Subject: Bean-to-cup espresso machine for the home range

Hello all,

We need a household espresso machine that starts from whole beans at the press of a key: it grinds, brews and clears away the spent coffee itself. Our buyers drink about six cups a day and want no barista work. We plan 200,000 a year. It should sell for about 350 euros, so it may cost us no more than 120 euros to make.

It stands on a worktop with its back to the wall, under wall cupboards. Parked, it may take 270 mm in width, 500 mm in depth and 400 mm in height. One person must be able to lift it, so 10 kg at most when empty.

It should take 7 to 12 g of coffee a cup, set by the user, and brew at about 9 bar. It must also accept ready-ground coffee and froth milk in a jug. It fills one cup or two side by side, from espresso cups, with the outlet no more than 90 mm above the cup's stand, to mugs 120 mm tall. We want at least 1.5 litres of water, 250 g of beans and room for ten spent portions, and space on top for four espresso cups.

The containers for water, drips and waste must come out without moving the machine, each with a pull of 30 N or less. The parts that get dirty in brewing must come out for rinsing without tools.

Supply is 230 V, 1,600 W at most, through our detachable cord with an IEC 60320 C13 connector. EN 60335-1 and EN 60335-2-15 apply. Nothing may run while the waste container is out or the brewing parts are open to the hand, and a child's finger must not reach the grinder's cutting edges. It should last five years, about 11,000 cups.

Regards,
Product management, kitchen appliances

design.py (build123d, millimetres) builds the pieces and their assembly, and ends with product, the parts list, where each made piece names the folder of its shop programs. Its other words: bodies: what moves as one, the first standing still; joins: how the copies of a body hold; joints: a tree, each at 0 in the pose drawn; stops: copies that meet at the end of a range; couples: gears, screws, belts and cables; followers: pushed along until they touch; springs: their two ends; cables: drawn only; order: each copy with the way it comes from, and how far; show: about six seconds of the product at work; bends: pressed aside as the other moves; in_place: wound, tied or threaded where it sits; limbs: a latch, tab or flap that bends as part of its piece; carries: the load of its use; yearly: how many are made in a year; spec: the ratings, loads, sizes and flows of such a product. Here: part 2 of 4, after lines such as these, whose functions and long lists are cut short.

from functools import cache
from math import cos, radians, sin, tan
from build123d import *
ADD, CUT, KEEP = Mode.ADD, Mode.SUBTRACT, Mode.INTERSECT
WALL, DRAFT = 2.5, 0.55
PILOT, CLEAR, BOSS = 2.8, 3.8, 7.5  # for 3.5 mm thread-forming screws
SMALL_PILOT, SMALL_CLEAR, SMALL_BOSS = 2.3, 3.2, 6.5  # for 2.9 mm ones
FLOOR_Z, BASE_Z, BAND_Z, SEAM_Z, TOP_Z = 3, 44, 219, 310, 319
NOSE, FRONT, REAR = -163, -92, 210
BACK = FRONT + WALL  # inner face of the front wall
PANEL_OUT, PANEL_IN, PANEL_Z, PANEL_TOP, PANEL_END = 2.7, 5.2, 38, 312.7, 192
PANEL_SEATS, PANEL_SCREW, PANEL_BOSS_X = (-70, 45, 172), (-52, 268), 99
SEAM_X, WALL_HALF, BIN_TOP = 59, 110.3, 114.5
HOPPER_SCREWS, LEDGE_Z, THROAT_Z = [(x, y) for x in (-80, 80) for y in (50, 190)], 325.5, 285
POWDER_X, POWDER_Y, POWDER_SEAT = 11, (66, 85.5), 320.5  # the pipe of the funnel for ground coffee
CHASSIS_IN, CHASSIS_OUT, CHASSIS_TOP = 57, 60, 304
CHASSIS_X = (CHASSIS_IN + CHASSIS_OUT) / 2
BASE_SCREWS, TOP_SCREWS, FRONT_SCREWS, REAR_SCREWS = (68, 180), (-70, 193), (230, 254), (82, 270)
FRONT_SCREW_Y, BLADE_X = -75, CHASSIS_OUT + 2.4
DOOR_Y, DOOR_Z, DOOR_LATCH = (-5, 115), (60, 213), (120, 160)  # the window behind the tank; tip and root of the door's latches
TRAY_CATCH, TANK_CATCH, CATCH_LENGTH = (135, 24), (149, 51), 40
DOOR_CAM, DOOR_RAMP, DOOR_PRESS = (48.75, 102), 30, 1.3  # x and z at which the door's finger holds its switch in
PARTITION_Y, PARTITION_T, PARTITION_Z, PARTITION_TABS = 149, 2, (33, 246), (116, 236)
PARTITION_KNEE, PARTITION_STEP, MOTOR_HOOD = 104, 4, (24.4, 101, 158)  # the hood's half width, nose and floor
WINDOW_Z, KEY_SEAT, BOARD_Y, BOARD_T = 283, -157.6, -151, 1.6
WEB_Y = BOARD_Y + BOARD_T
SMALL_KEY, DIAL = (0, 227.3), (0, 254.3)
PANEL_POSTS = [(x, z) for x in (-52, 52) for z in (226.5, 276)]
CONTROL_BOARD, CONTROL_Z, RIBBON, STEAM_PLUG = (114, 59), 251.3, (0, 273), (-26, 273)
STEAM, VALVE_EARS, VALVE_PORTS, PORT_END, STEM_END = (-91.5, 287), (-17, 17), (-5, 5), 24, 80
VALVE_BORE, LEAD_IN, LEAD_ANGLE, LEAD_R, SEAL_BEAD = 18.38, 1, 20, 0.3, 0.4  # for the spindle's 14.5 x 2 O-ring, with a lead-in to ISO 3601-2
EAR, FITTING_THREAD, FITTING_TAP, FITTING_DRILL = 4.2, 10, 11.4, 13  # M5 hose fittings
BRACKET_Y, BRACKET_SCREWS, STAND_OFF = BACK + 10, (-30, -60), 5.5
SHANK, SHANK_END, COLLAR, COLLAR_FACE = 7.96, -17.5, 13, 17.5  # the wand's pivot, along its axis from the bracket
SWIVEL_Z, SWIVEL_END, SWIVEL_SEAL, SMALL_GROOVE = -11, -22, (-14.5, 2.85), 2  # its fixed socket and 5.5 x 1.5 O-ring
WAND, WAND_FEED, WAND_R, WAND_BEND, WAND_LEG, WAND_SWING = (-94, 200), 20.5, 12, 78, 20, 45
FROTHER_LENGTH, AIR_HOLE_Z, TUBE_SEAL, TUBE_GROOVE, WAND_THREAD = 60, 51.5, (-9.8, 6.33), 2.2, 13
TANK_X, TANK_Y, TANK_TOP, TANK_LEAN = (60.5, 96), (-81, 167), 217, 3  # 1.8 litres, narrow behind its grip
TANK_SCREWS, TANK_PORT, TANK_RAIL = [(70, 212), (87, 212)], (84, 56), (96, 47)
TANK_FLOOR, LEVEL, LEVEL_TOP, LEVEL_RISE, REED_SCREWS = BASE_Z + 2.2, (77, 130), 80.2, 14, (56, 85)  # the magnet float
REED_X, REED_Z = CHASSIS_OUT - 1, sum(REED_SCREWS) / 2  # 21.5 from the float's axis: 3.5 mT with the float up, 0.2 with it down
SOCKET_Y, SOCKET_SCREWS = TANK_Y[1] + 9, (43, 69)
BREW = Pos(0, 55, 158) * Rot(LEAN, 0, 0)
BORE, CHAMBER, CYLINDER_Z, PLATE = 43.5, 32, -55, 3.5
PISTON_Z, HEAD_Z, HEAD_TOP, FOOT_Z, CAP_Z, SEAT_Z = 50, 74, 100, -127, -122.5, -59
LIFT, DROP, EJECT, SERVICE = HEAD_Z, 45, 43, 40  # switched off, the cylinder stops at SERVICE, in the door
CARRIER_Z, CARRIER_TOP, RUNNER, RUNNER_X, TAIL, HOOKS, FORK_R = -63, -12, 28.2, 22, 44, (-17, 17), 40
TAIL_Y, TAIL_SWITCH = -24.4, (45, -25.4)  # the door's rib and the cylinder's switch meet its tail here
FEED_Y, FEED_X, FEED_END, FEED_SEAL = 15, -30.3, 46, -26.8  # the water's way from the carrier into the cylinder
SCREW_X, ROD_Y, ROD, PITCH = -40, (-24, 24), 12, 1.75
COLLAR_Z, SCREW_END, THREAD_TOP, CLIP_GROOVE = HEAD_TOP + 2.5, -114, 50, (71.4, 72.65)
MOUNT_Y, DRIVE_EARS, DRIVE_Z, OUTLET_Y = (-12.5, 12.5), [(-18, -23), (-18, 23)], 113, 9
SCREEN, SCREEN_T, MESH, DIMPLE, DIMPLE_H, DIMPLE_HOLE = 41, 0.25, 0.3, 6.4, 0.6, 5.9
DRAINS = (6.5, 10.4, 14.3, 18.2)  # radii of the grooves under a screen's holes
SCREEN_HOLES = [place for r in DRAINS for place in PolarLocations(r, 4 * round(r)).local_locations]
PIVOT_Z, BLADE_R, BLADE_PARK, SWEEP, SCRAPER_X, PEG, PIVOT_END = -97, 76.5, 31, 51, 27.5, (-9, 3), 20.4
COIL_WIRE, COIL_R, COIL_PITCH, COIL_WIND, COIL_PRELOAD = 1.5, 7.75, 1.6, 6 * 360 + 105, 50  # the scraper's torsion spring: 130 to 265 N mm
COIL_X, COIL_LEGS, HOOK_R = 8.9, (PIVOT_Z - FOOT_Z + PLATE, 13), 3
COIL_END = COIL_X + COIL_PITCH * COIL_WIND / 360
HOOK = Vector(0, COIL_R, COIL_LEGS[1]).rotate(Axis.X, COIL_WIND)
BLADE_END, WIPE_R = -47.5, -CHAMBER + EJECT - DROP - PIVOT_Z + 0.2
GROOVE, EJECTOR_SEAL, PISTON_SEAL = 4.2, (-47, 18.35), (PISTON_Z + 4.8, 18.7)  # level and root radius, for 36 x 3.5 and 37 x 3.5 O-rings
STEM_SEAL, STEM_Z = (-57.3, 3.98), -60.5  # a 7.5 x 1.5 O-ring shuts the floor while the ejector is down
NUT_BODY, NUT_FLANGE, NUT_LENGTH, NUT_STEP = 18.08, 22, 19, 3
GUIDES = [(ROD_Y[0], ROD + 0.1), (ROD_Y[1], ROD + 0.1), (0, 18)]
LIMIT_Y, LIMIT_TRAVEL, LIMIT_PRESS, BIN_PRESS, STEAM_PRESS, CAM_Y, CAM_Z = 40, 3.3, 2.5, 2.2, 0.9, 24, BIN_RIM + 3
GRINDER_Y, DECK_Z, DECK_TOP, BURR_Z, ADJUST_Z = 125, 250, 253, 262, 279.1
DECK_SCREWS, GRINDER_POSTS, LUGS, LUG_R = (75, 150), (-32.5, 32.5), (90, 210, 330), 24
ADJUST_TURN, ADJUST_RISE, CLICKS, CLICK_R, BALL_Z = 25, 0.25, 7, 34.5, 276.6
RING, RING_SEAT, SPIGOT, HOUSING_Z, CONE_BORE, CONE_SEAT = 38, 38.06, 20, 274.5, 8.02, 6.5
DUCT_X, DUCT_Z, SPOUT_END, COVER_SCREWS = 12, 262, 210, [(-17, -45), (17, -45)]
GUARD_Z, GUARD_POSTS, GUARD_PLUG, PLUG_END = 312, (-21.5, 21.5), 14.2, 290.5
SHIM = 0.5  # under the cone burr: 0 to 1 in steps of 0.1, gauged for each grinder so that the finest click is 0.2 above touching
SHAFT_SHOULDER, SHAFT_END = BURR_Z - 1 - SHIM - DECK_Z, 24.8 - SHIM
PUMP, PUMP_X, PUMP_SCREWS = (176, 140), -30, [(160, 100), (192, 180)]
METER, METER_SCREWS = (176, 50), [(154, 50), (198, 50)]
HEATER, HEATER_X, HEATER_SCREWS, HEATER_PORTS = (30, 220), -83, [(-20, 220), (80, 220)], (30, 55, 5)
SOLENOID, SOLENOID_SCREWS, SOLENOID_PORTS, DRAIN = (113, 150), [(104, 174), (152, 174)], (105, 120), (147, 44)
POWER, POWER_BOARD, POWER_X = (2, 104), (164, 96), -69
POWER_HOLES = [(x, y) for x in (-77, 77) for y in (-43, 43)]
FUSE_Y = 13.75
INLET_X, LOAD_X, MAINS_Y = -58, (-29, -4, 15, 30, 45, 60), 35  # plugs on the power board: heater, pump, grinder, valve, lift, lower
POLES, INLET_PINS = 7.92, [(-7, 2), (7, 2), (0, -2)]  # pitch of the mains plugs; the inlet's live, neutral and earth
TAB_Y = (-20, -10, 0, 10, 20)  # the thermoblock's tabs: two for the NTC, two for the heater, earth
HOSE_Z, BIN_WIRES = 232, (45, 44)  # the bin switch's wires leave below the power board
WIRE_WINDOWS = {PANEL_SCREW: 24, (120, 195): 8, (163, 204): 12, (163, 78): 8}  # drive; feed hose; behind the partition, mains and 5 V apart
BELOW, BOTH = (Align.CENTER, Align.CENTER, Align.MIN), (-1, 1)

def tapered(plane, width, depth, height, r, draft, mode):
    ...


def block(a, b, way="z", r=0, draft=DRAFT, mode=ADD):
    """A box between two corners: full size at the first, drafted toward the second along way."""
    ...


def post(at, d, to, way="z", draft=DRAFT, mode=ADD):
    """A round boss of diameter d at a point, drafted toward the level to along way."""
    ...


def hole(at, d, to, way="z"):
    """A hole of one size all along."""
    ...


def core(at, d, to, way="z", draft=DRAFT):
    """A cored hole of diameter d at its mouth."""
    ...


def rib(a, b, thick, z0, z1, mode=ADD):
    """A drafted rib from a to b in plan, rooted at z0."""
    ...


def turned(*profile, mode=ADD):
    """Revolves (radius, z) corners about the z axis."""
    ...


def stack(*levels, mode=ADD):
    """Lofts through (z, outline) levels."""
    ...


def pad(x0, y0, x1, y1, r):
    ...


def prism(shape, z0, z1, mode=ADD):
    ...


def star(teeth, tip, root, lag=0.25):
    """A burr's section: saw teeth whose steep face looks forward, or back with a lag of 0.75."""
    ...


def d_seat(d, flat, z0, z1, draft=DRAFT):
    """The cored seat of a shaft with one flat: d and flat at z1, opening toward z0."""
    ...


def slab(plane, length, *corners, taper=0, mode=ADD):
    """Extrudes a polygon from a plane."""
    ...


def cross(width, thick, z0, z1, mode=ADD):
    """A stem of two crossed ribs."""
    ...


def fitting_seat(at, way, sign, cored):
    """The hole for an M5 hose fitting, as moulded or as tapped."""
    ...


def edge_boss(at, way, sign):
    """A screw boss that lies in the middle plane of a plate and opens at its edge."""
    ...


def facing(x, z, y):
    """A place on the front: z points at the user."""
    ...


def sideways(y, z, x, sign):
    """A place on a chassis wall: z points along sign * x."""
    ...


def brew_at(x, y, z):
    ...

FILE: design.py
def ears():
    with BuildSketch() as sketch:
        SlotOverall(43, 12, rotation=90)
    extrude(sketch.sketch, -EAR, taper=DRAFT)
    for y in VALVE_EARS:
        hole((0, y, 0), SMALL_CLEAR, -EAR)

def make_valve_body(cored=False):
    r = VALVE_BORE / 2
    with BuildPart() as valve:
        ears()
        post((0, 0, 0), 24, -9)
        turned((0, 0), (r + LEAD_IN * tan(radians(LEAD_ANGLE)), 0), (r, -LEAD_IN), (r - 0.05, -6.05), (0, -6.05), mode=CUT)
        fillet(valve.edges(Select.LAST).filter_by(GeomType.CIRCLE).sort_by(Axis.Z)[-2:], LEAD_R)
        for y in VALVE_PORTS:
            post((0, y, -8), 10.6, -PORT_END)
        for y in VALVE_PORTS:
            hole((0, y, -6.05), 5.6, -8.6)  # a 2.5 x 1.5 O-ring presses a PTFE seat against the spindle
            core((0, y, -8.6), 2.1, FITTING_DRILL - PORT_END)
            fitting_seat((0, y, -PORT_END), "z", 1, cored)
    return valve.part


def make_wand_socket(cored=False):  # the wand's pivot turns in it
    with BuildPart() as socket:
        ears()
        post((0, 0, 0), 13.6, -9)
        post((0, 0, -8), 10.8, SWIVEL_END)
        core((0, 0, 0), 8.2, -7)
        core((0, 0, 0), 9, -0.8, draft=28)
        core((0, 0, -7), 3, SWIVEL_END + FITTING_DRILL)
        fitting_seat((0, 0, SWIVEL_END), "z", 1, cored)
    return socket.part


def make_steam_bracket():  # keeps the hot valve and pivot off the front wall
    wand, wall = Pos(WAND[0] - STEAM[0], WAND[1] - STEAM[1]), BRACKET_Y - BACK
    with BuildPart() as bracket:
        with BuildSketch():
            with Locations((0, -30)):
                RectangleRounded(24, 103, 4)
            with Locations(wand * Pos(5, -5.5)):
                RectangleRounded(30, 33, 4)
        extrude(amount=3, taper=DRAFT)
        for x in (-9.5, 9.5):
            rib((x, 12), (x, -95), 2.4, 2, 8.5)
        for y in VALVE_EARS:
            post((0, y, 2), SMALL_BOSS, wall - 0.4)
            core((0, y, 0), SMALL_PILOT, wall)
            post(wand.position + (0, y, 0), SMALL_BOSS, SWIVEL_Z)
            core(wand.position + (0, y, SWIVEL_Z), SMALL_PILOT, 0)
        for y in BRACKET_SCREWS:
            post((0, y, 2), BOSS, wall)
            core((0, y, wall), SMALL_PILOT, 2)
        post(wand.position + (0, 0, 2), 12.4, BRACKET_Y - FRONT)
        core(wand.position + (0, 0, BRACKET_Y - FRONT), 8.4, 0)
        for side, angle in ((5.5, 0), (-5.5, -WAND_SWING)):  # the wand's stops
            rib(*[tuple((wand * Rot(0, 0, angle) * Pos(x, side)).position)[:2] for x in (11, 18)], 4, 0, -8)
        post((0, 0, 0), VALVE_BORE - 0.2, -SEAL_BEAD)  # a bead keeps the spindle's O-ring beyond the valve's lead-in
        core((0, 0, -SEAL_BEAD), 15.8, 0)
        hole((0, 0, 0), 9.3, 3)
        with BuildSketch():  # a quarter turn for the spindle's lug
            Circle(6.6)
            with Locations((8.2, -8.2)):
                Rectangle(20, 20, mode=KEEP)
        extrude(amount=3, mode=CUT)
    return bracket.part


def make_valve_spindle():
    with BuildPart() as spindle:
        turned((0, -5.9), (9, -5.9), (9, -2.9), (7.47, -2.9), (7.47, 0), (5.8, 0), (5.8, -2.9), (0, -2.9))
        cross(8.4, 3.4, -3, STEM_END)
        block((-1.8, 0, -3), (1.8, -6.3, 3), r=0.5)  # stop lug
        block((-1.6, 0, 3), (1.6, -6.2, 25), r=1.55)  # cam for the switch
        with BuildSketch(Plane.XY.offset(-5.9)):
            SlotOverall(12, 2)  # joins the two ports after a quarter turn
        extrude(amount=1.4, mode=CUT)
    return spindle.part


def make_steam_knob():
    with BuildPart() as knob:
        post((0, 0, 75), 13.3, 61)
        post((0, 0, 75), 13.3, 86.5)
        core((0, 0, 86.5), 10, 83, draft=10)
        with BuildPart() as lever:
            block((-2.2, 2, 75), (2.2, 20.5, 87.5))
            fillet(lever.edges().group_by(Axis.Z)[-1].sort_by(Axis.Y)[-1], 9)
            fillet([edge for edge in lever.edges() if abs(edge.center().X) > 2 and edge.center().Y > 3 and edge.center().Z > 75.5], 1.2)
        cross(8.34, 3.34, -3, STEM_END, CUT)  # pushes on and pulls off
    return knob.part


def make_wand_pivot():
    under = BRACKET_Y - FRONT
    with BuildPart() as pivot:
        turned((1.5, SHANK_END), (SHANK / 2, SHANK_END), (SHANK / 2, under), (COLLAR / 2, under), (COLLAR / 2, COLLAR_FACE), (3.05, COLLAR_FACE),
               (3.05, 3.9), (1.5, 3.35))
        seal_groove(*SWIVEL_SEAL, SMALL_GROOVE)
        fillet(pivot.edges().group_by(Axis.Z)[-1].sort_by(SortBy.RADIUS)[-1], 1.2)
    return pivot.part


def tube_along(path, outer, inner):
    with BuildPart() as tube:
        with BuildSketch(Plane(path @ 0, z_dir=path % 0)):
            Circle(outer / 2)
            Circle(inner / 2, mode=CUT)
        sweep(path=path)
    return tube.part


def make_wand():
    a = radians(WAND_BEND)
    corner = Vector(0, -WAND_FEED - WAND_R * tan(a / 2), 0)
    end = corner + Vector(0, -cos(a), -sin(a)) * (WAND_LEG + WAND_R * tan(a / 2))
    with BuildLine() as path:
        FilletPolyline((0, 0, 0), corner, end, radius=WAND_R)
    return tube_along(path.wire(), 6, 4)


def make_frother_cap(cored=False):  # z = 0 is the wand's end
    with BuildPart() as cap:
        turned((6, 16), (6, 13), (7.4, 13), (9.3, -3), (9.8, -3), (9.8, -6.5), (7.43, -6.5), (7.3, -13), (5.3, -13), (5.1, 4), (4, 4), (3.8, -3), (2, -16),
               (0.7, -16), (0.75, -9), (2.4, -4), (2.55, 11.5), (3.1, 11.5), (3.15, 13.3), (4.6, 13.3), (4.66, 16))  # seat for a 6 x 2 O-ring
        seal_groove(*TUBE_SEAL, TUBE_GROOVE)  # 12 x 1.5 O-ring
        block((-1.3, -9.7, -3), (1.3, -6.8, 11), r=0.8)  # grip rib
        if not cored:
            hole((0, 0, 12), 5.2, -3)
            hole((0, 0, 12), 6, -1.2)  # M6 x 0.75
    return cap.part


def make_frother_ring():
    with BuildPart() as ring:
        turned((6, 13), (7.8, 13), (7.7, 17.2), (3.15, 17.2), (3.15, 16), (6, 16))
        fillet(ring.edges().group_by(Axis.Z)[-1].sort_by(SortBy.RADIUS)[-1], 0.8)
    return ring.part


def make_frother_tube():
    with BuildPart() as tube:
        turned((7.5, 0), (8, 0), (8, FROTHER_LENGTH), (7.5, FROTHER_LENGTH))
        hole((0, 8, AIR_HOLE_Z), 1, 7, "y")  # air inlet
    return tube.part


# ---------------------------------------------------------------- chassis
def chassis_plate(s):
    rear, floor = REAR - PANEL_IN, FLOOR_Z + WALL
    with BuildSketch(Plane.YZ.offset(s * CHASSIS_IN)) as sketch:
        with BuildLine():
            Polyline((BACK + 1, floor), (rear, floor), (rear, CHASSIS_TOP), (185, CHASSIS_TOP), (175, 294), (70, 294), (60, CHASSIS_TOP), (35, CHASSIS_TOP),
                     (30, 284), (-5, 284), (-10, CHASSIS_TOP), (BACK, CHASSIS_TOP), (BACK, BIN_TOP + 2), (BACK + 1, BIN_TOP + 2), close=True)
        make_face()
    extrude(sketch.sketch, CHASSIS_OUT - CHASSIS_IN, dir=(s, 0, 0))
    x = s * CHASSIS_X
    for y in BASE_SCREWS:
        edge_boss((x, y, floor), "z", 1)
    for y in TOP_SCREWS:
        edge_boss((x, y, CHASSIS_TOP), "z", -1)
    for z in FRONT_SCREWS:
        wall_boss(FRONT_SCREW_Y, z, s * CHASSIS_IN, s * (CHASSIS_IN - 10), PILOT, s * CHASSIS_OUT, -s * 11.5)
    for z in REAR_SCREWS:
        edge_boss((x, rear, z), "y", -1)
    for y in DECK_SCREWS:
        hole((s * CHASSIS_IN, y, DECK_Z + 1.5), CLEAR, s * CHASSIS_OUT, "x")
    for z in PARTITION_TABS:
        block((s * CHASSIS_IN, PARTITION_Y - 0.1, z - 8), (s * CHASSIS_OUT, PARTITION_Y + PARTITION_T + 0.1, z + 8.3), "x", draft=0, mode=CUT)
    block((s * CHASSIS_IN, -81, 239.5), (s * 0.5, -20, 242.5), "x")  # half of the shelf that walls off the drive's leads


def wall_boss(y, z, root, tip, pilot, mouth, depth):
    post((root, y, z), pilot + 4.8, tip, "x")
    core((mouth, y, z), pilot, mouth + depth, "x")


BREW_MOUNTS = [brew_at(0, y, z) for y in MOUNT_Y for z in (HEAD_Z + PLATE / 2, FOOT_Z - PLATE / 2)]
SWITCHES = [  # lower end, upper end, bin, steam knob, door, cylinder
    BREW * Pos(-CHASSIS_IN, LIMIT_Y, CYLINDER_Z - DROP + LIMIT_PRESS), BREW * Pos(-CHASSIS_IN, LIMIT_Y, CYLINDER_Z + PLATE + LIFT - LIMIT_PRESS) * Rot(180, 0, 0),
    Pos(-CHASSIS_IN, CAM_Y, CAM_Z - BIN_PRESS) * Rot(180, 0, 0), Pos(STEAM[0], FRONT - STAND_OFF, STEAM[1] - 6.05 + STEAM_PRESS) * Rot(0, 0, -90),
    facing(DOOR_CAM[0] + 3.25, DOOR_CAM[1], DOOR_Y[1] - 0.37 - DOOR_PRESS) * Rot(0, 0, 180), BREW * Pos(*TAIL_SWITCH, CYLINDER_Z - DROP + LIMIT_PRESS) * Rot(0, 0, 180),
]
PRESSED, LIMIT_HOLES = (0, 0, BIN_PRESS, STEAM_PRESS, DOOR_PRESS, 0), [(0, y, -12) for y in (-4.75, 4.75)]

LIMIT_SCREWS, STEAM_SWITCH_SCREWS, RIGHT_SWITCH_SCREWS = [[(place * Pos(at)).position for place in places for at in LIMIT_HOLES]
                                                          for places in (SWITCHES[:3], SWITCHES[3:4], SWITCHES[4:])]
POWER_PLACE = sideways(*POWER, POWER_X, -1)
POWER_SCREWS = [(POWER_PLACE * Pos(at)).position for at in POWER_HOLES]

def make_left_chassis():
    inner, outer = -CHASSIS_IN, -CHASSIS_OUT
    with BuildPart() as chassis:
        chassis_plate(-1)
        block((outer, -85, 51), (outer - 5, 140, 53), "x")
        tapered(Plane((outer, 4, 158.5), (0, 1, -0.035), (-1, 0, 0)), 178, 3, 42, 0, DRAFT, ADD)  # roof over the power board, falling to the rear
        block((outer, 89, 52), (outer - 5, 91, 285), "x")
        for p in BREW_MOUNTS:
            hole((inner, p.Y, p.Z), CLEAR, outer, "x")
        for p in LIMIT_SCREWS:
            wall_boss(p.Y, p.Z, outer, outer - 5.5, 1.75, inner, -7.2)
        for p in POWER_SCREWS:
            wall_boss(p.Y, p.Z, outer, POWER_X, SMALL_PILOT, POWER_X, 8.6)
        for _, y in POWER_HOLES[:2]:  # back the board where plugs are pushed on
            p = (POWER_PLACE * Pos(-10, y, 0)).position
            post((outer, p.Y, p.Z), 3.4, POWER_X, "x")
        for y, z in HEATER_SCREWS + SOLENOID_SCREWS:
            wall_boss(y, z, outer, HEATER_X + 13, PILOT, HEATER_X + 13, 11.5)
        for y, z in PUMP_SCREWS + METER_SCREWS:
            wall_boss(y, z, outer, outer - 9.5, PILOT, inner, -11)
        for at, d in {**WIRE_WINDOWS, (PUMP[0], HOSE_Z): 24, BIN_WIRES: 5}.items():
            hole((inner, *at), d, outer, "x")
        for s in BOTH:  # these grip the bin switch's wires
            block((inner, BIN_WIRES[0] + s * 1.1, 74), (inner + 3, BIN_WIRES[0] + s * 2.7, 82), "x")
        hole((inner, *DRAIN), 4.1, outer, "x")
    return chassis.part


def catch(place, sign, height):
    """Frees a sprung tongue in the right chassis, along the place's x, with a nub that stands out along sign * x."""
    with BuildSketch(place) as slot:
        with Locations((CATCH_LENGTH / 2 - 3.25, 0)):
            Rectangle(CATCH_LENGTH + 6.5, 13)
        with Locations((CATCH_LENGTH / 2 - 2.5, 0)):
            Rectangle(CATCH_LENGTH + 5, 10, mode=CUT)
    extrude(slot.sketch, 1.5, both=True, mode=CUT)
    post(place.origin + (sign * 1.5, 0, 0), 2.4 + 1.5 * height, CHASSIS_X + sign * (1.5 + height), "x", 37)


def make_right_chassis():
    (y0, y1), (z0, z1) = DOOR_Y, DOOR_Z
    with BuildPart() as chassis:
        chassis_plate(1)
        for z, a, b in ((125, -85, y0 - 6), (222, -68, 200)):
            block((CHASSIS_IN, a, z - 1), (CHASSIS_IN - 6, b, z + 1), "x")
        for y in (-40, 165):
            block((CHASSIS_IN, y - 1, 125), (CHASSIS_IN - 6, y + 1, 240), "x")
        block((CHASSIS_OUT, -20, TANK_TOP + 0.8), (CHASSIS_OUT + 6, 150, TANK_TOP + 2.8), "x")  # keeps the tank upright
        with BuildPart():  # the door's ledge
            block((CHASSIS_IN, y0 - 2, z0 - 2), (CHASSIS_IN - 2, y1 + 2, z1 + 2), "x", 8)
            block((CHASSIS_IN - 2, y0 + 2, z0 + 2), (CHASSIS_IN, y1 - 2, z1 - 2), "x", 4, mode=CUT)
            block((CHASSIS_IN - 2, y0 - 3, DOOR_LATCH[0] - 1), (CHASSIS_IN, y1 + 3, DOOR_LATCH[0] + 28), "x", mode=CUT)
            block((CHASSIS_IN - 2, y1 - 3, DOOR_CAM[1] - 3.5), (CHASSIS_IN, y1 + 3, DOOR_CAM[1] + 3.5), "x", mode=CUT)
        block((CHASSIS_OUT, y0, z0), (CHASSIS_IN, y1, z1), "x", 6, mode=CUT)
        block((CHASSIS_OUT, y0 - 13, DOOR_LATCH[0] + 10), (CHASSIS_IN, y1 + 13, DOOR_LATCH[0] + 27), "x", 7, mode=CUT)  # finger notches
        catch(Plane((CHASSIS_X, *TRAY_CATCH), (0, -1, 0), (1, 0, 0)), -1, 4.3)
        catch(Plane((CHASSIS_X, *TANK_CATCH), (0, 0, 1), (1, 0, 0)), 1, 3.2)
        post((CHASSIS_OUT, *PANEL_SCREW), 14, PANEL_BOSS_X, "x")
        core((CHASSIS_IN, *PANEL_SCREW), 9, PANEL_BOSS_X - WALL, "x")
        hole((CHASSIS_IN, *PANEL_SCREW), CLEAR, PANEL_BOSS_X, "x")
        for z in REED_SCREWS:
            wall_boss(LEVEL[1], z, CHASSIS_IN, REED_X - 7, SMALL_PILOT, REED_X - 7, 8.2)
        block((CHASSIS_IN, LEVEL[1] - 4.3, REED_Z - 10.3), (CHASSIS_OUT, LEVEL[1] + 4.3, REED_Z + 10.3), "x", mode=CUT)  # the reed lies in the wall
        for p in RIGHT_SWITCH_SCREWS:
            wall_boss(p.Y, p.Z, CHASSIS_IN, p.X, 1.75, p.X, CHASSIS_OUT - 0.8 - p.X)
        for z in SOCKET_SCREWS:
            wall_boss(SOCKET_Y, z, CHASSIS_IN, CHASSIS_IN - 6.5, SMALL_PILOT, CHASSIS_OUT, -7.8)
        hole((CHASSIS_IN, SOCKET_Y, TANK_PORT[1]), 9, CHASSIS_OUT, "x")
    return chassis.part


def motor_hood(inset, rear):
    """The hood round the grinder's motor, as a solid."""
    half, nose, floor = MOTOR_HOOD
    with BuildPart(mode=Mode.PRIVATE) as hood:
        block((inset - half, rear, floor + inset), (half - inset, nose + inset, PARTITION_Z[1] + 2 * inset), "y")
        fillet(hood.edges().group_by(Axis.Y)[0].filter_by(Axis.Z), half - inset - 1)
    return hood.part


def make_partition():  # walls off grinder motor, pump and their leads from the bay behind the door
    y, t, knee, back, (low, top) = PARTITION_Y, PARTITION_T, PARTITION_KNEE, PARTITION_Y + PARTITION_STEP, PARTITION_Z
    with BuildPart() as partition:
        block((-CHASSIS_IN, y, knee), (CHASSIS_IN, y + t, top), "y", draft=0)
        slab(Plane.YZ.offset(-50), 100, (y, knee), (back, knee - 8), (back, low), (back + t, low), (back + t, knee - 8), (y + t, knee))  # steps round the carrier's elbow
        for z in PARTITION_TABS:
            block((-CHASSIS_OUT, y, z - 8), (CHASSIS_OUT, y + t, z + 8), "y", draft=0)
        block((CHASSIS_IN - 6.4, y, 220.6), (CHASSIS_IN, y + t, 223.4), "y", draft=0, mode=CUT)  # for the chassis' rib
        add(motor_hood(0, y))
        add(motor_hood(t, y + t), mode=CUT)
    return partition.part


# ---------------------------------------------------------------- brew unit
# Water enters the cylinder from below, through the carrier; coffee leaves the head and falls to the spout.
# Tamping ends when the motor's Hall pulses slow down, at any dose; the upper switch ends the stroke of an empty chamber.
# The pulses also give the puck's height: above 20 mm the pump stays off, as the piston's seal would come near the bore's lead-in.
# Once the door is shut the drive first runs to the lower end, where the cylinder must press its own switch before anything is dosed or pumped.
def webs(root, top, r):
    """Ribs that tie the rod guides and the screw's boss to a tube of inner radius r."""
    rib((SCREW_X, ROD_Y[0]), (SCREW_X, ROD_Y[1]), 3.4, root, top)
    for y in (*ROD_Y, 0):
        rib((SCREW_X, y), tuple(Vector(SCREW_X, y).normalized() * r)[:2], 3.4, root, top)


def piston_face(z, s, deep):
    """The drained seat of a screen and its countersunk screw, on a face at z that looks along s."""
    for r in DRAINS:
        turned((r - 1, z), (r + 1, z), (r + 0.9, z - s * 1.2), (r - 0.9, z - s * 1.2), mode=CUT)
    for side in BOTH:
        rib((0, side * DRAINS[0]), (0, side * DRAINS[-1]), 2.6, z, z - s * 1.2, CUT)
    r, floor = DIMPLE / 2 + 0.05, z - s * DIMPLE_H
    turned((0, z), (r + DIMPLE_H, z), (r, floor), (r - 0.45, floor), (0, floor - s * (r - 0.45)), mode=CUT)
    core((0, 0, z), PILOT, z - s * deep)


def seal_groove(z, root, width=GROOVE):
    turned((root, z - width / 2), (23, z - width / 2), (23, z + width / 2), (root, z + width / 2), mode=CUT)


def make_carrier(cored=False):
    z, side = CYLINDER_Z, RUNNER + 2
    with BuildPart() as carrier:
        for s in BOTH:  # the fork's sides
            rib((SCREW_X + 2, s * side), (RUNNER_X, s * side), 3.4, z, CARRIER_TOP)
        with BuildSketch(Plane.XZ):  # they sweep down under the grinder's chute
            with BuildLine():
                FilletPolyline((-30, CARRIER_TOP), (-13, -38), (RUNNER_X, -45), radius=FORK_R)
                Polyline((RUNNER_X, -45), (RUNNER_X, CARRIER_TOP), (-30, CARRIER_TOP))
            make_face()
        extrude(amount=40, both=True, mode=CUT)
        for s in BOTH:
            rib((SCREW_X + 2, s * side), (RUNNER_X, s * side), 3.4, z, CARRIER_Z)
            block((SCREW_X + 6, s * 19.5, z), (RUNNER_X, s * side, z - 4))
            rib((-32, s * 24), (-RUNNER_X - 0.1, s * 24), 2.4, z, z + 4)
            for x in HOOKS:
                block((x - 4, s * 25.6, z - 4), (x + 4, s * (RUNNER + 0.3), z), mode=CUT)
                block((x - 3.8, s * 25.8, z + PLATE + 0.3), (x + 3.8, s * side, z + 7))
        for end in (CARRIER_Z, CARRIER_TOP):
            post((SCREW_X, 0, z), 25, end, draft=1)
            rib((SCREW_X, ROD_Y[0]), (SCREW_X, ROD_Y[1]), 3.4, z, end)
            for y in ROD_Y:
                post((SCREW_X, y, z), 19.5, end, draft=1)
        block((-55.5, 24, z), (-44, LIMIT_Y + 4, z + PLATE), r=2)  # trips the limit switches
        rib((RUNNER_X - 1, -RUNNER - 1.2), (TAIL + 6, -RUNNER - 1.2), 1.8, z, z + 7)  # latch
        slab(Plane.XY.offset(z), 3, *[(TAIL + x, y - RUNNER) for x, y in ((0.2, -1), (5.5, -1), (1, 1.2), (0.2, 1.2))])
        post((-24.3, FEED_Y, z), 13, FEED_X - 4, "x", 0)
        post((FEED_X, FEED_Y, z), 7, FEED_END, "y", 0)
        post((FEED_X, side + 1, z), 10.6, FEED_END, "y", 0)
        core((-24.3, FEED_Y, z), 8.1, FEED_X - 1.5, "x")
        core((-24.3, FEED_Y, z), 8.9, -25.1, "x", 28)
        core((FEED_X, FEED_END, z), 2.8, FEED_Y, "y")
        fitting_seat((FEED_X, FEED_END, z), "y", -1, cored)
        for y, d in GUIDES:
            for end in (CARRIER_Z, CARRIER_TOP):
                core((SCREW_X, y, end), d - 0.3 * cored, -38, draft=cored)
    return carrier.part


def make_brew_cylinder():  # slides out of the carrier along x, with its ejector
    z, floor = CYLINDER_Z, CYLINDER_Z + PLATE
    with BuildPart() as cylinder:
        post((0, 0, z), 50.8, 0)
        block((-RUNNER_X, -RUNNER, z), (RUNNER_X, RUNNER, floor), r=1.5)
        block((RUNNER_X - 4, -RUNNER, z), (TAIL, -22.5, floor))
        for x0, x1, d in ((2, FEED_SEAL + 1, 7.8), (FEED_SEAL + 1, FEED_SEAL - 1, 5.65), (FEED_SEAL - 1, FEED_X + 1.2, 7.8)):  # plug, with a 5.5 x 1.5 O-ring
            post((x0, FEED_Y, z), d, x1, "x", 0)
        core((0, 0, 0), BORE, floor)
        core((0, 0, 0), BORE + 4, -1.5, draft=45)  # the mouth centres 2.4 of offset on the piston
        core((0, 0, -1.2), BORE + 1.6, -3.2, draft=25)
        post((0, 0, z), 16, CARRIER_Z)
        for angle in (0, 60, 120):  # seat of the spring
            for r, thick, end in ((16.3, 2.4, SEAT_Z), (13.4, 2.2, SEAT_Z - 3)):
                rib(*[tuple(Vector(s * r, 0).rotate(Axis.Z, angle))[:2] for s in BOTH], thick, z, end)
        core((0, 0, floor), 10.45, CARRIER_Z)
        core((0, 0, floor), 11.8, floor - 1.3, draft=30)
        core((FEED_X + 1.2, FEED_Y, z), 3.2, -1, "x")
        hole((-2.6, FEED_Y, floor), 2.4, z)
    return cylinder.part


def make_ejector():
    face, floor = -CHAMBER - SCREEN_T, CYLINDER_Z + PLATE
    with BuildPart() as ejector:
        post((0, 0, floor), 42.15, face, draft=1)
        seal_groove(*EJECTOR_SEAL)
        core((0, 0, floor), 33.4, face - 4.5)
        post((0, 0, face - 4), 10.5, STEM_Z)
        seal_groove(*STEM_SEAL, SMALL_GROOVE)
        cross(9.3, 3.2, STEM_Z, CAP_Z)
        piston_face(face, 1, 26)
        for s in BOTH:
            core((0, s * 12.3, face), 2.4, face - 4.5)
    return ejector.part


def make_spring_cap():
    with BuildPart() as cap:
        post((0, 0, CAP_Z), 33, CAP_Z - 2.5)
        turned((11.4, CAP_Z), (13.4, CAP_Z), (13.2, CAP_Z + 3), (11.6, CAP_Z + 3))
        post((0, 0, CAP_Z), 12, CAP_Z + 6)
        cross(9.3, 3.2, STEM_Z, CAP_Z, CUT)
    return cap.part


def make_screen():  # z = 0 is the coffee's side
    r, t, h = DIMPLE / 2, SCREEN_T, DIMPLE_H
    with BuildPart() as screen:
        turned((DIMPLE_HOLE / 2, h), (r, h), (r + h, 0), (SCREEN / 2, 0), (SCREEN / 2, t), (r + h, t), (r, h + t), (DIMPLE_HOLE / 2, h + t))
        with BuildSketch(), Locations(SCREEN_HOLES):
            Circle(MESH / 2)
        extrude(amount=t, mode=CUT)
    return screen.part


def make_brew_head(cored=False):
    face = PISTON_Z + SCREEN_T
    with BuildPart() as head:
        post((0, 0, HEAD_Z), 43.05, face)
        seal_groove(*PISTON_SEAL)
        post((0, 0, HEAD_Z), 42.65, HEAD_TOP, draft=1)
        post((0, 0, HEAD_Z), 51, HEAD_Z + PLATE, draft=0)
        block((-CHASSIS_IN, -35, HEAD_Z), (-11, 35, HEAD_Z + PLATE), r=6, draft=0)
        post((SCREW_X, 0, HEAD_Z), 21, HEAD_TOP, draft=1)
        webs(HEAD_Z, HEAD_TOP, 18)
        for y in ROD_Y:
            post((SCREW_X, y, HEAD_Z), 19.8, HEAD_TOP, draft=1)
            core((SCREW_X, y, HEAD_Z), ROD + 0.05 - 0.5 * cored, HEAD_TOP, draft=DRAFT * cored)
        for x, y in DRIVE_EARS:
            post((x, y, HEAD_Z), 8.2, DRIVE_Z)
            core((x, y, HEAD_Z), 4, HEAD_TOP)
            core((x, y, DRIVE_Z), PILOT, HEAD_TOP)
        for y in MOUNT_Y:
            edge_boss((-CHASSIS_IN, y, HEAD_Z + PLATE / 2), "x", 1)
        core((SCREW_X, 0, HEAD_Z), 13.2, HEAD_TOP)
        core((0, 0, HEAD_TOP), 34.3, face + 4.7)
        post((0, 0, face + 4), 7.2, face + 16)
        piston_face(face, -1, 14)
        post((0, OUTLET_Y, face + 4), 12, HEAD_TOP + 3)
        core((0, OUTLET_Y, HEAD_TOP + 3), 4.8, face + 4)
        hole((0, OUTLET_Y, face), 2.4, face + 4)
        if not cored:
            hole((0, OUTLET_Y, HEAD_TOP + 3), 5, HEAD_TOP - 14)
            hole((0, OUTLET_Y, HEAD_TOP + 3), 6, HEAD_TOP - 11)  # M6 for the coffee valve
    return head.part


def make_brew_foot():
    under, lug, end, leg = FOOT_Z - PLATE, SCRAPER_X + 3.7, SCRAPER_X + PIVOT_END - 0.2, SCRAPER_X + COIL_END
    with BuildPart() as foot:
        block((-CHASSIS_IN, -35, FOOT_Z), (-28.5, 35, under), r=6, draft=0)
        block((-45, -20.5, FOOT_Z), (38, 22, under), r=2, draft=0)  # cut back, so that the tray passes under it
        for y in (-3, 5):
            rib((-55, y), (35, y), 2.4, under, under - 6)
        for y in ROD_Y:
            post((SCREW_X, y, FOOT_Z), 19.8, CARRIER_Z - DROP, draft=1)
            core((SCREW_X, y, CARRIER_Z - DROP), ROD + 0.5, FOOT_Z)
            hole((SCREW_X, y, FOOT_Z), 5.5, under)
        for y in MOUNT_Y:
            edge_boss((-CHASSIS_IN, y, FOOT_Z - PLATE / 2), "x", 1)
        block((lug - 0.3, -8, FOOT_Z), (lug + 4.1, 18, PIVOT_Z + 8))  # carries the scraper
        block((26, 12, FOOT_Z), (lug + 1, 15, PIVOT_Z - 5))  # its rest
        post((lug + 1, 0, PIVOT_Z), 12, end, "x")  # its bearing, and the spring's arbor
        core((end, 0, PIVOT_Z), 7.1, lug + 1, "x")
        hole((lug - 1, 0, PIVOT_Z), 6.8, lug + 1, "x")
        block((37, 6.6, FOOT_Z), (leg + 4, 18, under), draft=0)
        block((leg - 0.9, 6, FOOT_Z), (leg + 0.9, COIL_R + COIL_WIRE / 2, under), draft=0, mode=CUT)  # seat of the spring's leg
    return foot.part


BLADE = Plane.YZ.location * Rot(0, 0, -BLADE_PARK) * Pos(1.5, BLADE_R)


def blade(less, mode):
    tapered(Plane(BLADE).reverse(), 3.4 - less, 10 - less, -BLADE_END, 0, DRAFT, mode)


def make_scraper():  # the origin is on its pivot; the arm is cranked round the cylinder's way out
    with BuildPart() as scraper:
        with BuildSketch(Plane.YZ):
            Circle(8)
            Polygon((0, -5), (23, -5), (28, 0), (47.5, 69), (39, 72), (19.5, 5), (0, 5), align=None)
            with Locations((HOOK.Y / 2, HOOK.Z)):
                Rectangle(7 - HOOK.Y, 6)
            with Locations(PEG):
                Circle(3.5)
        extrude(amount=3.5)
        blade(0, ADD)
        post((0, *PEG), 7, -2, "x")
        hole((-2, *PEG), 3.95, 3.5, "x")  # for a 4 mm grooved pin
        hole(HOOK, COIL_WIRE + 0.1, 3.5, "x")  # for the spring's hook
        post((0, 0, 0), 6.7, PIVOT_END, "x")
        core((PIVOT_END, 0, 0), PILOT, 0, "x")
    return scraper.part


def make_wiper():  # stretched over the blade; its lip trails on the screen, and stands up at the middle to turn over
    with BuildPart() as wiper:
        with BuildSketch(Plane(BLADE).offset(-5.5)):
            RectangleRounded(5.6, 12.4, 1)
            with Locations((0, WIPE_R - BLADE_R)):
                Rectangle(1, 9, align=(Align.CENTER, Align.MIN))
        extrude(amount=BLADE_END + 4)
        blade(0.2, CUT)
    return wiper.part


def make_scraper_spring():  # the origin is on the scraper's pivot, whose sweep winds it tighter
    coil = Plane((COIL_END, 0, 0), (0, 1, 0), (-1, 0, 0)).location * Helix(COIL_PITCH, COIL_END - COIL_X, COIL_R, lefthand=True)
    with BuildPart() as spring:
        with BuildSketch(Plane(coil @ 0)):
            Circle(COIL_WIRE / 2)
        sweep(path=coil, is_frenet=True)
        post(coil @ 0, COIL_WIRE, -COIL_LEGS[0], draft=0)
        with BuildLine() as leg:
            FilletPolyline(coil @ 1, HOOK + (COIL_X, 0, 0), HOOK, radius=HOOK_R)
        with BuildSketch(Plane(leg.line @ 0, z_dir=leg.line % 0)):
            Circle(COIL_WIRE / 2)
        sweep(path=leg.line)
    return spring.part


def make_guide_rod():
    with BuildPart() as rod:
        post((0, 0, FOOT_Z), ROD, HEAD_TOP, draft=0)
        for z, s in ((FOOT_Z, 1), (HEAD_TOP, -1)):
            hole((0, 0, z), 5, z + s * 13)  # M5
            hole((0, 0, z), 4.2, z + s * 16)
    return rod.part

def make_lead_screw():
    with BuildPart() as screw:
        turned((0, SCREW_END), (6, SCREW_END), (6, COLLAR_Z), (9, COLLAR_Z), (9, COLLAR_Z + 10), (0, COLLAR_Z + 10))
        seal_groove(sum(CLIP_GROOVE) / 2, 5, CLIP_GROOVE[1] - CLIP_GROOVE[0])  # a DIN 6799 clip takes the thrust of the down stroke
        with BuildSketch(Plane.XY.offset(COLLAR_Z + 10)):
            RegularPolygon(4, 6, major_radius=False)
        extrude(amount=-6, mode=CUT)
    return screw.part


def make_lead_nut():
    with BuildPart() as nut:
        r, top = NUT_BODY / 2, NUT_LENGTH - NUT_STEP
        turned((6, -NUT_STEP), (NUT_FLANGE / 2, -NUT_STEP), (NUT_FLANGE / 2, 0), (r, 0), (r, top - 0.5), (r - 0.5, top), (6, top))  # M12, knurled outside
    return nut.part

# ---------------------------------------------------------------- grinder
def make_grinder_deck(cored=False):  # the origin is on the burrs' axis
    top, y0, x = HOUSING_Z, -GRINDER_Y, DUCT_X
    with BuildPart() as deck:
        block((-CHASSIS_IN, y0 + 55, DECK_Z), (CHASSIS_IN, 40, DECK_TOP), draft=0)
        for s in (-1, 1):
            rib((s * 44, y0 + 57), (s * 44, 38), 2.4, DECK_Z + 1, DECK_Z + 12)
            for y in DECK_SCREWS:
                edge_boss((s * CHASSIS_IN, y0 + y, DECK_Z + 1.5), "x", -s)
        rib((-44, 37), (44, 37), 2.4, DECK_Z + 1, DECK_Z + 12)
        post((0, 0, DECK_TOP), 45, top)
        block((-x - 2.4, y0 + 59.4, DECK_TOP), (x + 2.4, -15, DUCT_Z), r=4)  # duct from the burrs to the chute
        for at in COVER_SCREWS:
            post((*at, DECK_TOP), SMALL_BOSS, DUCT_Z)
            core((*at, DUCT_Z), SMALL_PILOT, DECK_TOP)
        block((-5, 28.5, DECK_TOP), (5, CLICK_R + 5.4, ADJUST_Z - 0.4), r=1.5)  # holds the detent
        for angle in LUGS:
            way = Vector(1, 0).rotate(Axis.Z, angle)
            rib(tuple(way * 18)[:2], tuple(way * 29.6)[:2], 10.6, DECK_TOP, top)
            rib(tuple(way * 15)[:2], tuple(way * 27.5)[:2], 6.5, top, 269, CUT)
            core(way * LUG_R + (0, 0, 269), 6.3, DECK_TOP)
        core((0, CLICK_R, ADJUST_Z), 6.4, CLICK_SEAT)
        core((0, CLICK_R, DECK_Z), 5, DECK_TOP)
        core((0, 0, top), RING_SEAT - 0.3 * cored, DECK_TOP, draft=DRAFT * cored)  # this seat and the motor's are milled in one set-up
        hole((0, 0, DECK_Z), SPIGOT + 0.03 - 0.5 * cored, DECK_TOP)
        for at in GRINDER_POSTS:
            post((at, 0, DECK_TOP), 8, ADJUST_Z - 0.2)
            post((at, 0, ADJUST_Z - 0.2), 5.6, ADJUST_Z + WALL, draft=0)
            for z in (DECK_Z, ADJUST_Z + WALL):
                core((at, 0, z), PILOT, 266)
        knee = SPOUT_END + 12  # the chute falls at 45 degrees into an upright spout over the chamber
        stack((knee, pad(-x - 1.2, y0 + 60, x + 1.2, y0 + 75.3, 4)), (DECK_Z, pad(-x - 2.2, y0 + 59.5, x + 2.2, -21.4, 4)))
        block((-x - 1.2, y0 + 60, knee), (x + 1.2, y0 + 75.3, SPOUT_END), r=4)
        stack((knee + 1, pad(1 - x, y0 + 62.3, x - 1, y0 + 73, 2)), (DECK_TOP, pad(0.3 - x, y0 + 61.9, x - 0.3, -21.7, 2)), mode=CUT)
        block((1 - x, y0 + 62.3, knee + 1), (x - 1, y0 + 73, SPOUT_END), r=2, mode=CUT)
        block((-x, y0 + 61.6, top), (x, -10, DECK_TOP), r=2, mode=CUT)
    return deck.part


def make_duct_cover():
    x, (y0, y1) = POWDER_X - 0.3, (y - GRINDER_Y for y in POWDER_Y)
    with BuildPart() as cover:
        block((-21, 59.4 - GRINDER_Y, DUCT_Z), (21, -23, DUCT_Z + 2), r=3)
        block((0.4 - DUCT_X, -24, DUCT_Z), (DUCT_X - 0.4, -16, DUCT_Z + 2))
        hole((0, 0, DUCT_Z), RING + 0.8, DUCT_Z + 2)
        block((-x, y0 + 0.3, DUCT_Z + 2), (x, y1 - 0.3, DUCT_Z), r=2.6, mode=CUT)
        for at in COVER_SCREWS:
            hole((*at, DUCT_Z), SMALL_CLEAR, DUCT_Z + 2)
    return cover.part


def make_sweeper():
    with BuildPart() as sweeper:
        post((0, 0, 0), 37, 2)
        post((0, 0, 0), 17, 7.4 - SHIM)
        for place in PolarLocations(18.3, 4, 45):
            rib((0, 0), tuple(place.position)[:2], 2.2, 1, 7.2 - SHIM)
        d_seat(12.05, 11.05, 0, 7.4 - SHIM)
    return sweeper.part


def make_cone_burr(stock=0):  # the grooves of both burrs run out at the exit, where the gap is 0.13 to 0.39
    with BuildPart() as cone:
        prism(star(28, 16.3, 16.25), -1 - stock, -0.5)
        stack((-0.5, star(28, 16.3, 16.25)), (0.5, star(28, 15.7, 15.62)))
        stack((0.5, star(28, 15.7, 15.62)), (4, star(28, 13.6, 12.4)))
        stack((4, star(7, 12.4, 10)), (13, star(7, 8.5, 5.8)))
        turned((6, -1.2), (13, -1.2), (9.5, 2.5), (6.5, 2.5), mode=CUT)
        hole((0, 0, -1.2), CONE_BORE - 2 * stock, CONE_SEAT)  # ground, so that the cone runs true
        d_seat(8.2, 7.2, CONE_SEAT, 13, 0)
    return cone.part


def make_ring_burr(stock=0):
    with BuildPart() as ring:
        post((0, 0, 10), RING + 4 * stock, -stock, draft=DRAFT * bool(stock))
        post((0, 0, 10), RING, 14)
        turned((16.5, 14), (18.3, 14), (18.2, 17.3), (16.6, 17.3))  # laps the knob's throat
        for angle in LUGS:
            way = Vector(1, 0).rotate(Axis.Z, angle)
            rib(tuple(way * 17)[:2], tuple(way * 27)[:2], 6, 10, 14)
            with Locations(way * LUG_R + (0, 0, 14)):
                Sphere(2.4, arc_size1=42, align=BELOW)
        stack((-0.2, star(28, 16.42, 16.47, 0.75)), (0.5, star(28, 16.05, 16.13, 0.75)), mode=CUT)
        stack((0.5, star(28, 16.05, 16.13, 0.75)), (4, star(28, 14.5, 15.6, 0.75)), mode=CUT)
        stack((4, star(14, 14.1, 14.4, 0.75)), (14, star(14, 13.1, 14.2, 0.75)), mode=CUT)
    return ring.part


def make_grind_knob():
    with BuildPart() as knob:
        top = THROAT_Z + WALL - ADJUST_Z
        turned((14.3, -2.1), (16.2, -2.1), (16.3, 1.3), (22.1, 5.7), (22.2, 0), (38.5, 0), (38.5, WALL), (25, WALL), (24.9, top), (22.6, top), (14.4, 2.4))
        for x in GUARD_POSTS:
            with BuildPart():
                post((x, 0, 0), SMALL_BOSS, GUARD_Z - ADJUST_Z)
                turned((0, 0), (14.3, 0), (14.3, 1.3), (22.1, 7), (30, 7), (30, -1), (0, -1), mode=CUT)
            core((x, 0, GUARD_Z - ADJUST_Z), SMALL_PILOT, top)
        for angle in LUGS:  # ramps that press the ring burr down
            sections = []
            for turn in range(-30, 31, 10):
                low = -2.3 + ADJUST_RISE * turn / ADJUST_TURN
                sections.append(Rot(0, 0, angle + turn) * Plane.XZ.location * Pos(LUG_R, (low + 1) / 2) * Face.make_rect(3, 1 - low))
            loft(sections)
        with BuildSketch():
            for angle in (0, 180):
                with BuildLine(mode=Mode.PRIVATE):
                    arc = CenterArc((0, 0), GRINDER_POSTS[1], angle - ADJUST_TURN, 2 * ADJUST_TURN)
                SlotArc(arc, 5.8)
            with PolarLocations(CLICK_R, CLICKS, 90 - ADJUST_TURN, 2 * ADJUST_TURN, endpoint=True):
                Circle(1.66)  # for the detent's ball
        extrude(amount=WALL, mode=CUT)
    return knob.part


def make_finger_guard():  # a roof over the throat, with the knob's grip
    with BuildPart() as guard:
        turned((0, -3), (34, -3), (34, -0.8), (0, 13.4))
        rib((0, -14), (0, 14), 3, 5, 25)
        turned((0, -3), (34, -3), (0, 11), mode=CUT)
        post((0, 0, 9.5), GUARD_PLUG, PLUG_END - GUARD_Z)  # covers the burr's screw, above the throat
        core((0, 0, PLUG_END - GUARD_Z), GUARD_PLUG - 4.2, 9.6)
        for x in GUARD_POSTS:
            post((x, 0, 4), 9.6, 0)
            core((x, 0, 12), 6.4, 2)
            hole((x, 0, 0), SMALL_CLEAR, 2)
    return guard.part


# ---------------------------------------------------------------- boards
CONTROL_PLACE = facing(0, CONTROL_Z, WEB_Y)
CONTROL_HOLES = [(x, z - CONTROL_Z) for x, z in PANEL_POSTS]


def bare_board(size, holes):
    with BuildPart() as board:
        with BuildSketch():
            Rectangle(*size)
            with Locations(holes):
                Circle(SMALL_CLEAR / 2, mode=CUT)
        extrude(amount=BOARD_T)
    return board.part


def make_control_board():
    with BuildPart() as board:
        add(bare_board(CONTROL_BOARD, CONTROL_HOLES))
        for dy in (-4.4, 4.4):
            hole((DIAL[0], DIAL[1] - CONTROL_Z + dy, 0), 2, BOARD_T)  # the potentiometer's lugs
    return board.part


def make_power_board():
    with BuildPart() as board:
        add(bare_board(POWER_BOARD, POWER_HOLES))
        hole((INLET_X + POLES, FUSE_Y, 0), 2.7, BOARD_T)  # the fuse holder's peg
    return board.part


# ---------------------------------------------------------------- springs and bought parts
SPRINGS = {  # wire, outside, coils, free, fitted
    "ejector": (2, 32, 5, 93, SEAT_Z - CAP_Z),
    "burr": (0.7, 5.5, 10, 23.5, BURR_Z + 10 - DECK_TOP),
}
CLICK_SEAT = BALL_Z - 2.2 - SPRINGS["burr"][4]


def sleeve(outer, inner, length):
    with BuildPart() as part:
        turned((inner / 2, 0), (outer / 2, 0), (outer / 2, length), (inner / 2, length))
    return part.part


def make_spring(name):
    wire, outer, _, _, fitted = SPRINGS[name]
    return sleeve(outer, outer - 2 * wire, fitted)


def make_screw(d, length, head, high, pointed=True):
    tip = (0.1 * d, 0.8 * d) if pointed else (0.38 * d, 0.12 * d)
    with BuildPart() as screw:
        turned((0, -length), (tip[0], -length), (d / 2, tip[1] - length), (d / 2, 0), (head / 2, 0), (head / 2, high / 2), (head / 3, high), (0, high))
        with BuildSketch(Plane.XY.offset(high)):
            Rectangle(d * 0.9, d / 5)
            Rectangle(d / 5, d * 0.9)
        extrude(amount=-high / 2, mode=CUT)
    return screw.part


def make_o_ring(bore, cord):
    with BuildPart() as ring:
        Torus((bore + cord) / 2, cord / 2)
    return ring.part


def make_dowel():
    with BuildPart() as dowel:
        rod((0, 0, 0), 4, 14)
    return dowel.part


def make_screen_screw():
    with BuildPart() as screw:
        turned((0, -13), (0.35, -13), (1.75, -10.2), (1.75, -1.75), (3.5, 0), (0, 0))
        cross(3.4, 0.7, 0, -1.5, CUT)
    return screw.part


def make_ball():
    with BuildPart() as ball:
        Sphere(3)
    return ball.part


def make_e_clip():
    with BuildPart() as clip:
        add(sleeve(20, 10, 1.2))
        lump((0, -4.2, 0), (11, 4.2, 1.2), mode=CUT)
    return clip.part


def make_foot():
    with BuildPart() as foot:
        turned((0, 0), (7, 0), (5.9, -3), (0, -3))
    return foot.part


def lump(a, b, r=0, mode=ADD):
    block(a, b, r=r, draft=0, mode=mode)


def rod(at, d, to, way="z"):
    post(at, d, to, way, 0)


def make_drive_motor():
    with BuildPart() as motor:
        lump((-56, -14, DRIVE_Z), (-10, 14, DRIVE_Z + 25), 3)
        lump((-22.5, -28, DRIVE_Z), (-13.5, 28, DRIVE_Z + 2), 3)
        rod((-13, -14.5, DRIVE_Z + 16), 32, 46, "x")
        for x, y in DRIVE_EARS:
            hole((x, y, DRIVE_Z), CLEAR, DRIVE_Z + 2)
        hole((SCREW_X, 0, DRIVE_Z), 10.1, DRIVE_Z + 20)
    return motor.part


def make_drive_shaft():
    with BuildPart() as shaft:
        rod((0, 0, DRIVE_Z), 10, DRIVE_Z + 19.9)
        with BuildSketch(Plane.XY.offset(DRIVE_Z)):
            RegularPolygon(3.97, 6, major_radius=False)
        extrude(amount=-6)
    return shaft.part


def make_grinder_motor():
    with BuildPart() as motor:
        rod((0, 0, 0), 42, -88)
        lump((-37, -6, 0), (37, 6, -2), 5)
        for x in GRINDER_POSTS:
            hole((x, 0, 0), CLEAR, -2)
        rod((0, 0, 0), SPIGOT, DECK_TOP - DECK_Z)
        hole((0, 0, 3), 12.04, -25)
    return motor.part


def make_grinder_shaft():
    with BuildPart() as shaft:
        shoulder = SHAFT_SHOULDER  # the cone burr stands on it, over its shim
        rod((0, 0, -24.9), 12, shoulder)
        rod((0, 0, shoulder), 8, SHAFT_END)
        lump((-5, 5, 3.4), (5, 7, shoulder), mode=CUT)
        lump((-5, 3, shoulder + CONE_SEAT + 0.6), (5, 5, 25), mode=CUT)
        hole((0, 0, SHAFT_END), 4, 14)
    return shaft.part


def make_pump():  # G 1/8 outlet with its push-in fitting
    wall = -CHASSIS_IN - PUMP_X
    with BuildPart() as pump:
        lump((-23, -24, -30), (24, 24, 30), 4)
        lump((wall, -22, -48), (wall + 3, 22, 48))
        lump((wall, -15, -25), (-20, 15, 25))
        rod((0, 0, -52), 15, 68)
        hole((0, 0, -52), 7, -44)
        hole((0, 0, -44), 4, 0)
        hole((0, 0, 0), 2, 60)
        hole((0, 0, 36), 5, 57)
        hole((0, 0, 68), 4, 60)
        for y, z in PUMP_SCREWS:
            hole((wall, y - PUMP[0], z - PUMP[1]), CLEAR, wall + 3, "x")
    return pump.part


def make_flow_meter():
    wall = -CHASSIS_IN - PUMP_X
    with BuildPart() as meter:
        rod((wall, 0, 0), 34, 8, "x")
        lump((wall, -26, -5), (wall + 3, 26, 5))
        rod((0, 0, 0), 11, 24)
        rod((0, 0, 0), 11, 18, "x")
        hole((0, 0, -2), 4, 24)
        hole((0, 0, 24), 7, 16)
        hole((0, 0, 0), 4, 18, "x")
        hole((18, 0, 0), 7, 10, "x")
        for y, z in METER_SCREWS:
            hole((wall, y - METER[0], z - METER[1]), CLEAR, wall + 3, "x")
    return meter.part


def make_thermoblock():
    with BuildPart() as heater:
        block((-13, -40, -38), (13, 40, 38), "x", 12, 0)
        lump((10.5, -55, -6), (13, 55, 6))
        for y, z in HEATER_SCREWS:
            hole((10.5, y - HEATER[0], z - HEATER[1]), CLEAR, 13, "x")
        for y in HEATER_PORTS:
            rod((0, y - HEATER[0], 30), 10, 48)
            hole((0, y - HEATER[0], 48), 4, 40)
            hole((0, y - HEATER[0], 40), 2, -20)
        hole((0, -28, -20), 4, 28, "y")
        for y in TAB_Y:
            lump((-0.4, y - 3.15, -37), (0.4, y + 3.15, -46))  # 6.3 x 0.8 tabs
    return heater.part


def make_solenoid_valve():  # it joins the cylinder to the thermoblock, or else to the drain
    with BuildPart() as valve:
        lump((-12, -15, -12), (12, 15, 12), 2)
        block((-15, 15, -15), (13, 48, 15), "y", 4, 0)
        lump((10.5, -14, 10), (13, 44, 30))
        for y, z in SOLENOID_SCREWS:
            hole((10.5, y - SOLENOID[0], z - SOLENOID[1]), CLEAR, 13, "x")
        for y in SOLENOID_PORTS:
            hole((0, y - SOLENOID[0], 12), 4, 4)
            hole((0, y - SOLENOID[0], 4), 2, -1)
        hole((0, SOLENOID_PORTS[0] - SOLENOID[0] - 2, 0), 3, SOLENOID_PORTS[1] - SOLENOID[0] + 2, "y")
        hole((0, 0, -12), 4, -4)
    return valve.part


def make_elbow_fitting():
    with BuildPart() as fitting:
        rod((0, 0, -FITTING_THREAD), 5, 0)
        rod((0, 0, 0), 9, 10)
        rod((0, 0, 5), 8, 14, "y")
        hole((0, 0, -FITTING_THREAD), 2.6, 7)
        hole((0, 0, 5), 2, 5, "y")
        hole((0, 14, 5), 4, 5, "y")
    return fitting.part


def make_reed_switch():  # the origin is on the face toward the tank, between its screws
    half = (REED_SCREWS[1] - REED_SCREWS[0]) / 2
    with BuildPart() as reed:
        lump((-7, -4, -10), (0, 4, 10))
        lump((-9, -4, -half - 4), (-7, 4, half + 4))
        for s in BOTH:
            hole((-9, 0, s * half), SMALL_CLEAR, -7, "x")
    return reed.part


def make_set_collar():  # DIN 705 A 8
    with BuildPart() as collar:
        add(sleeve(16, 8, 8))
        hole((0, 0, 4), 4, 8, "x")
    return collar.part


def make_cap_screw():
    with BuildPart() as screw:
        turned((0, -8), (1.55, -8), (2, -7.5), (2, 0), (3.5, 0), (3.5, 4), (0, 4))
        with BuildSketch(Plane.XY.offset(4)):
            RegularPolygon(1.5, 6, major_radius=False)
        extrude(amount=-2.2, mode=CUT)
    return screw.part


def make_coffee_valve():
    with BuildPart() as valve:
        turned((1, -12), (3, -12), (3, 0), (5, 0), (5, 16), (2, 16), (2, 22), (2.6, 22), (2, 26), (1, 26))
    return valve.part
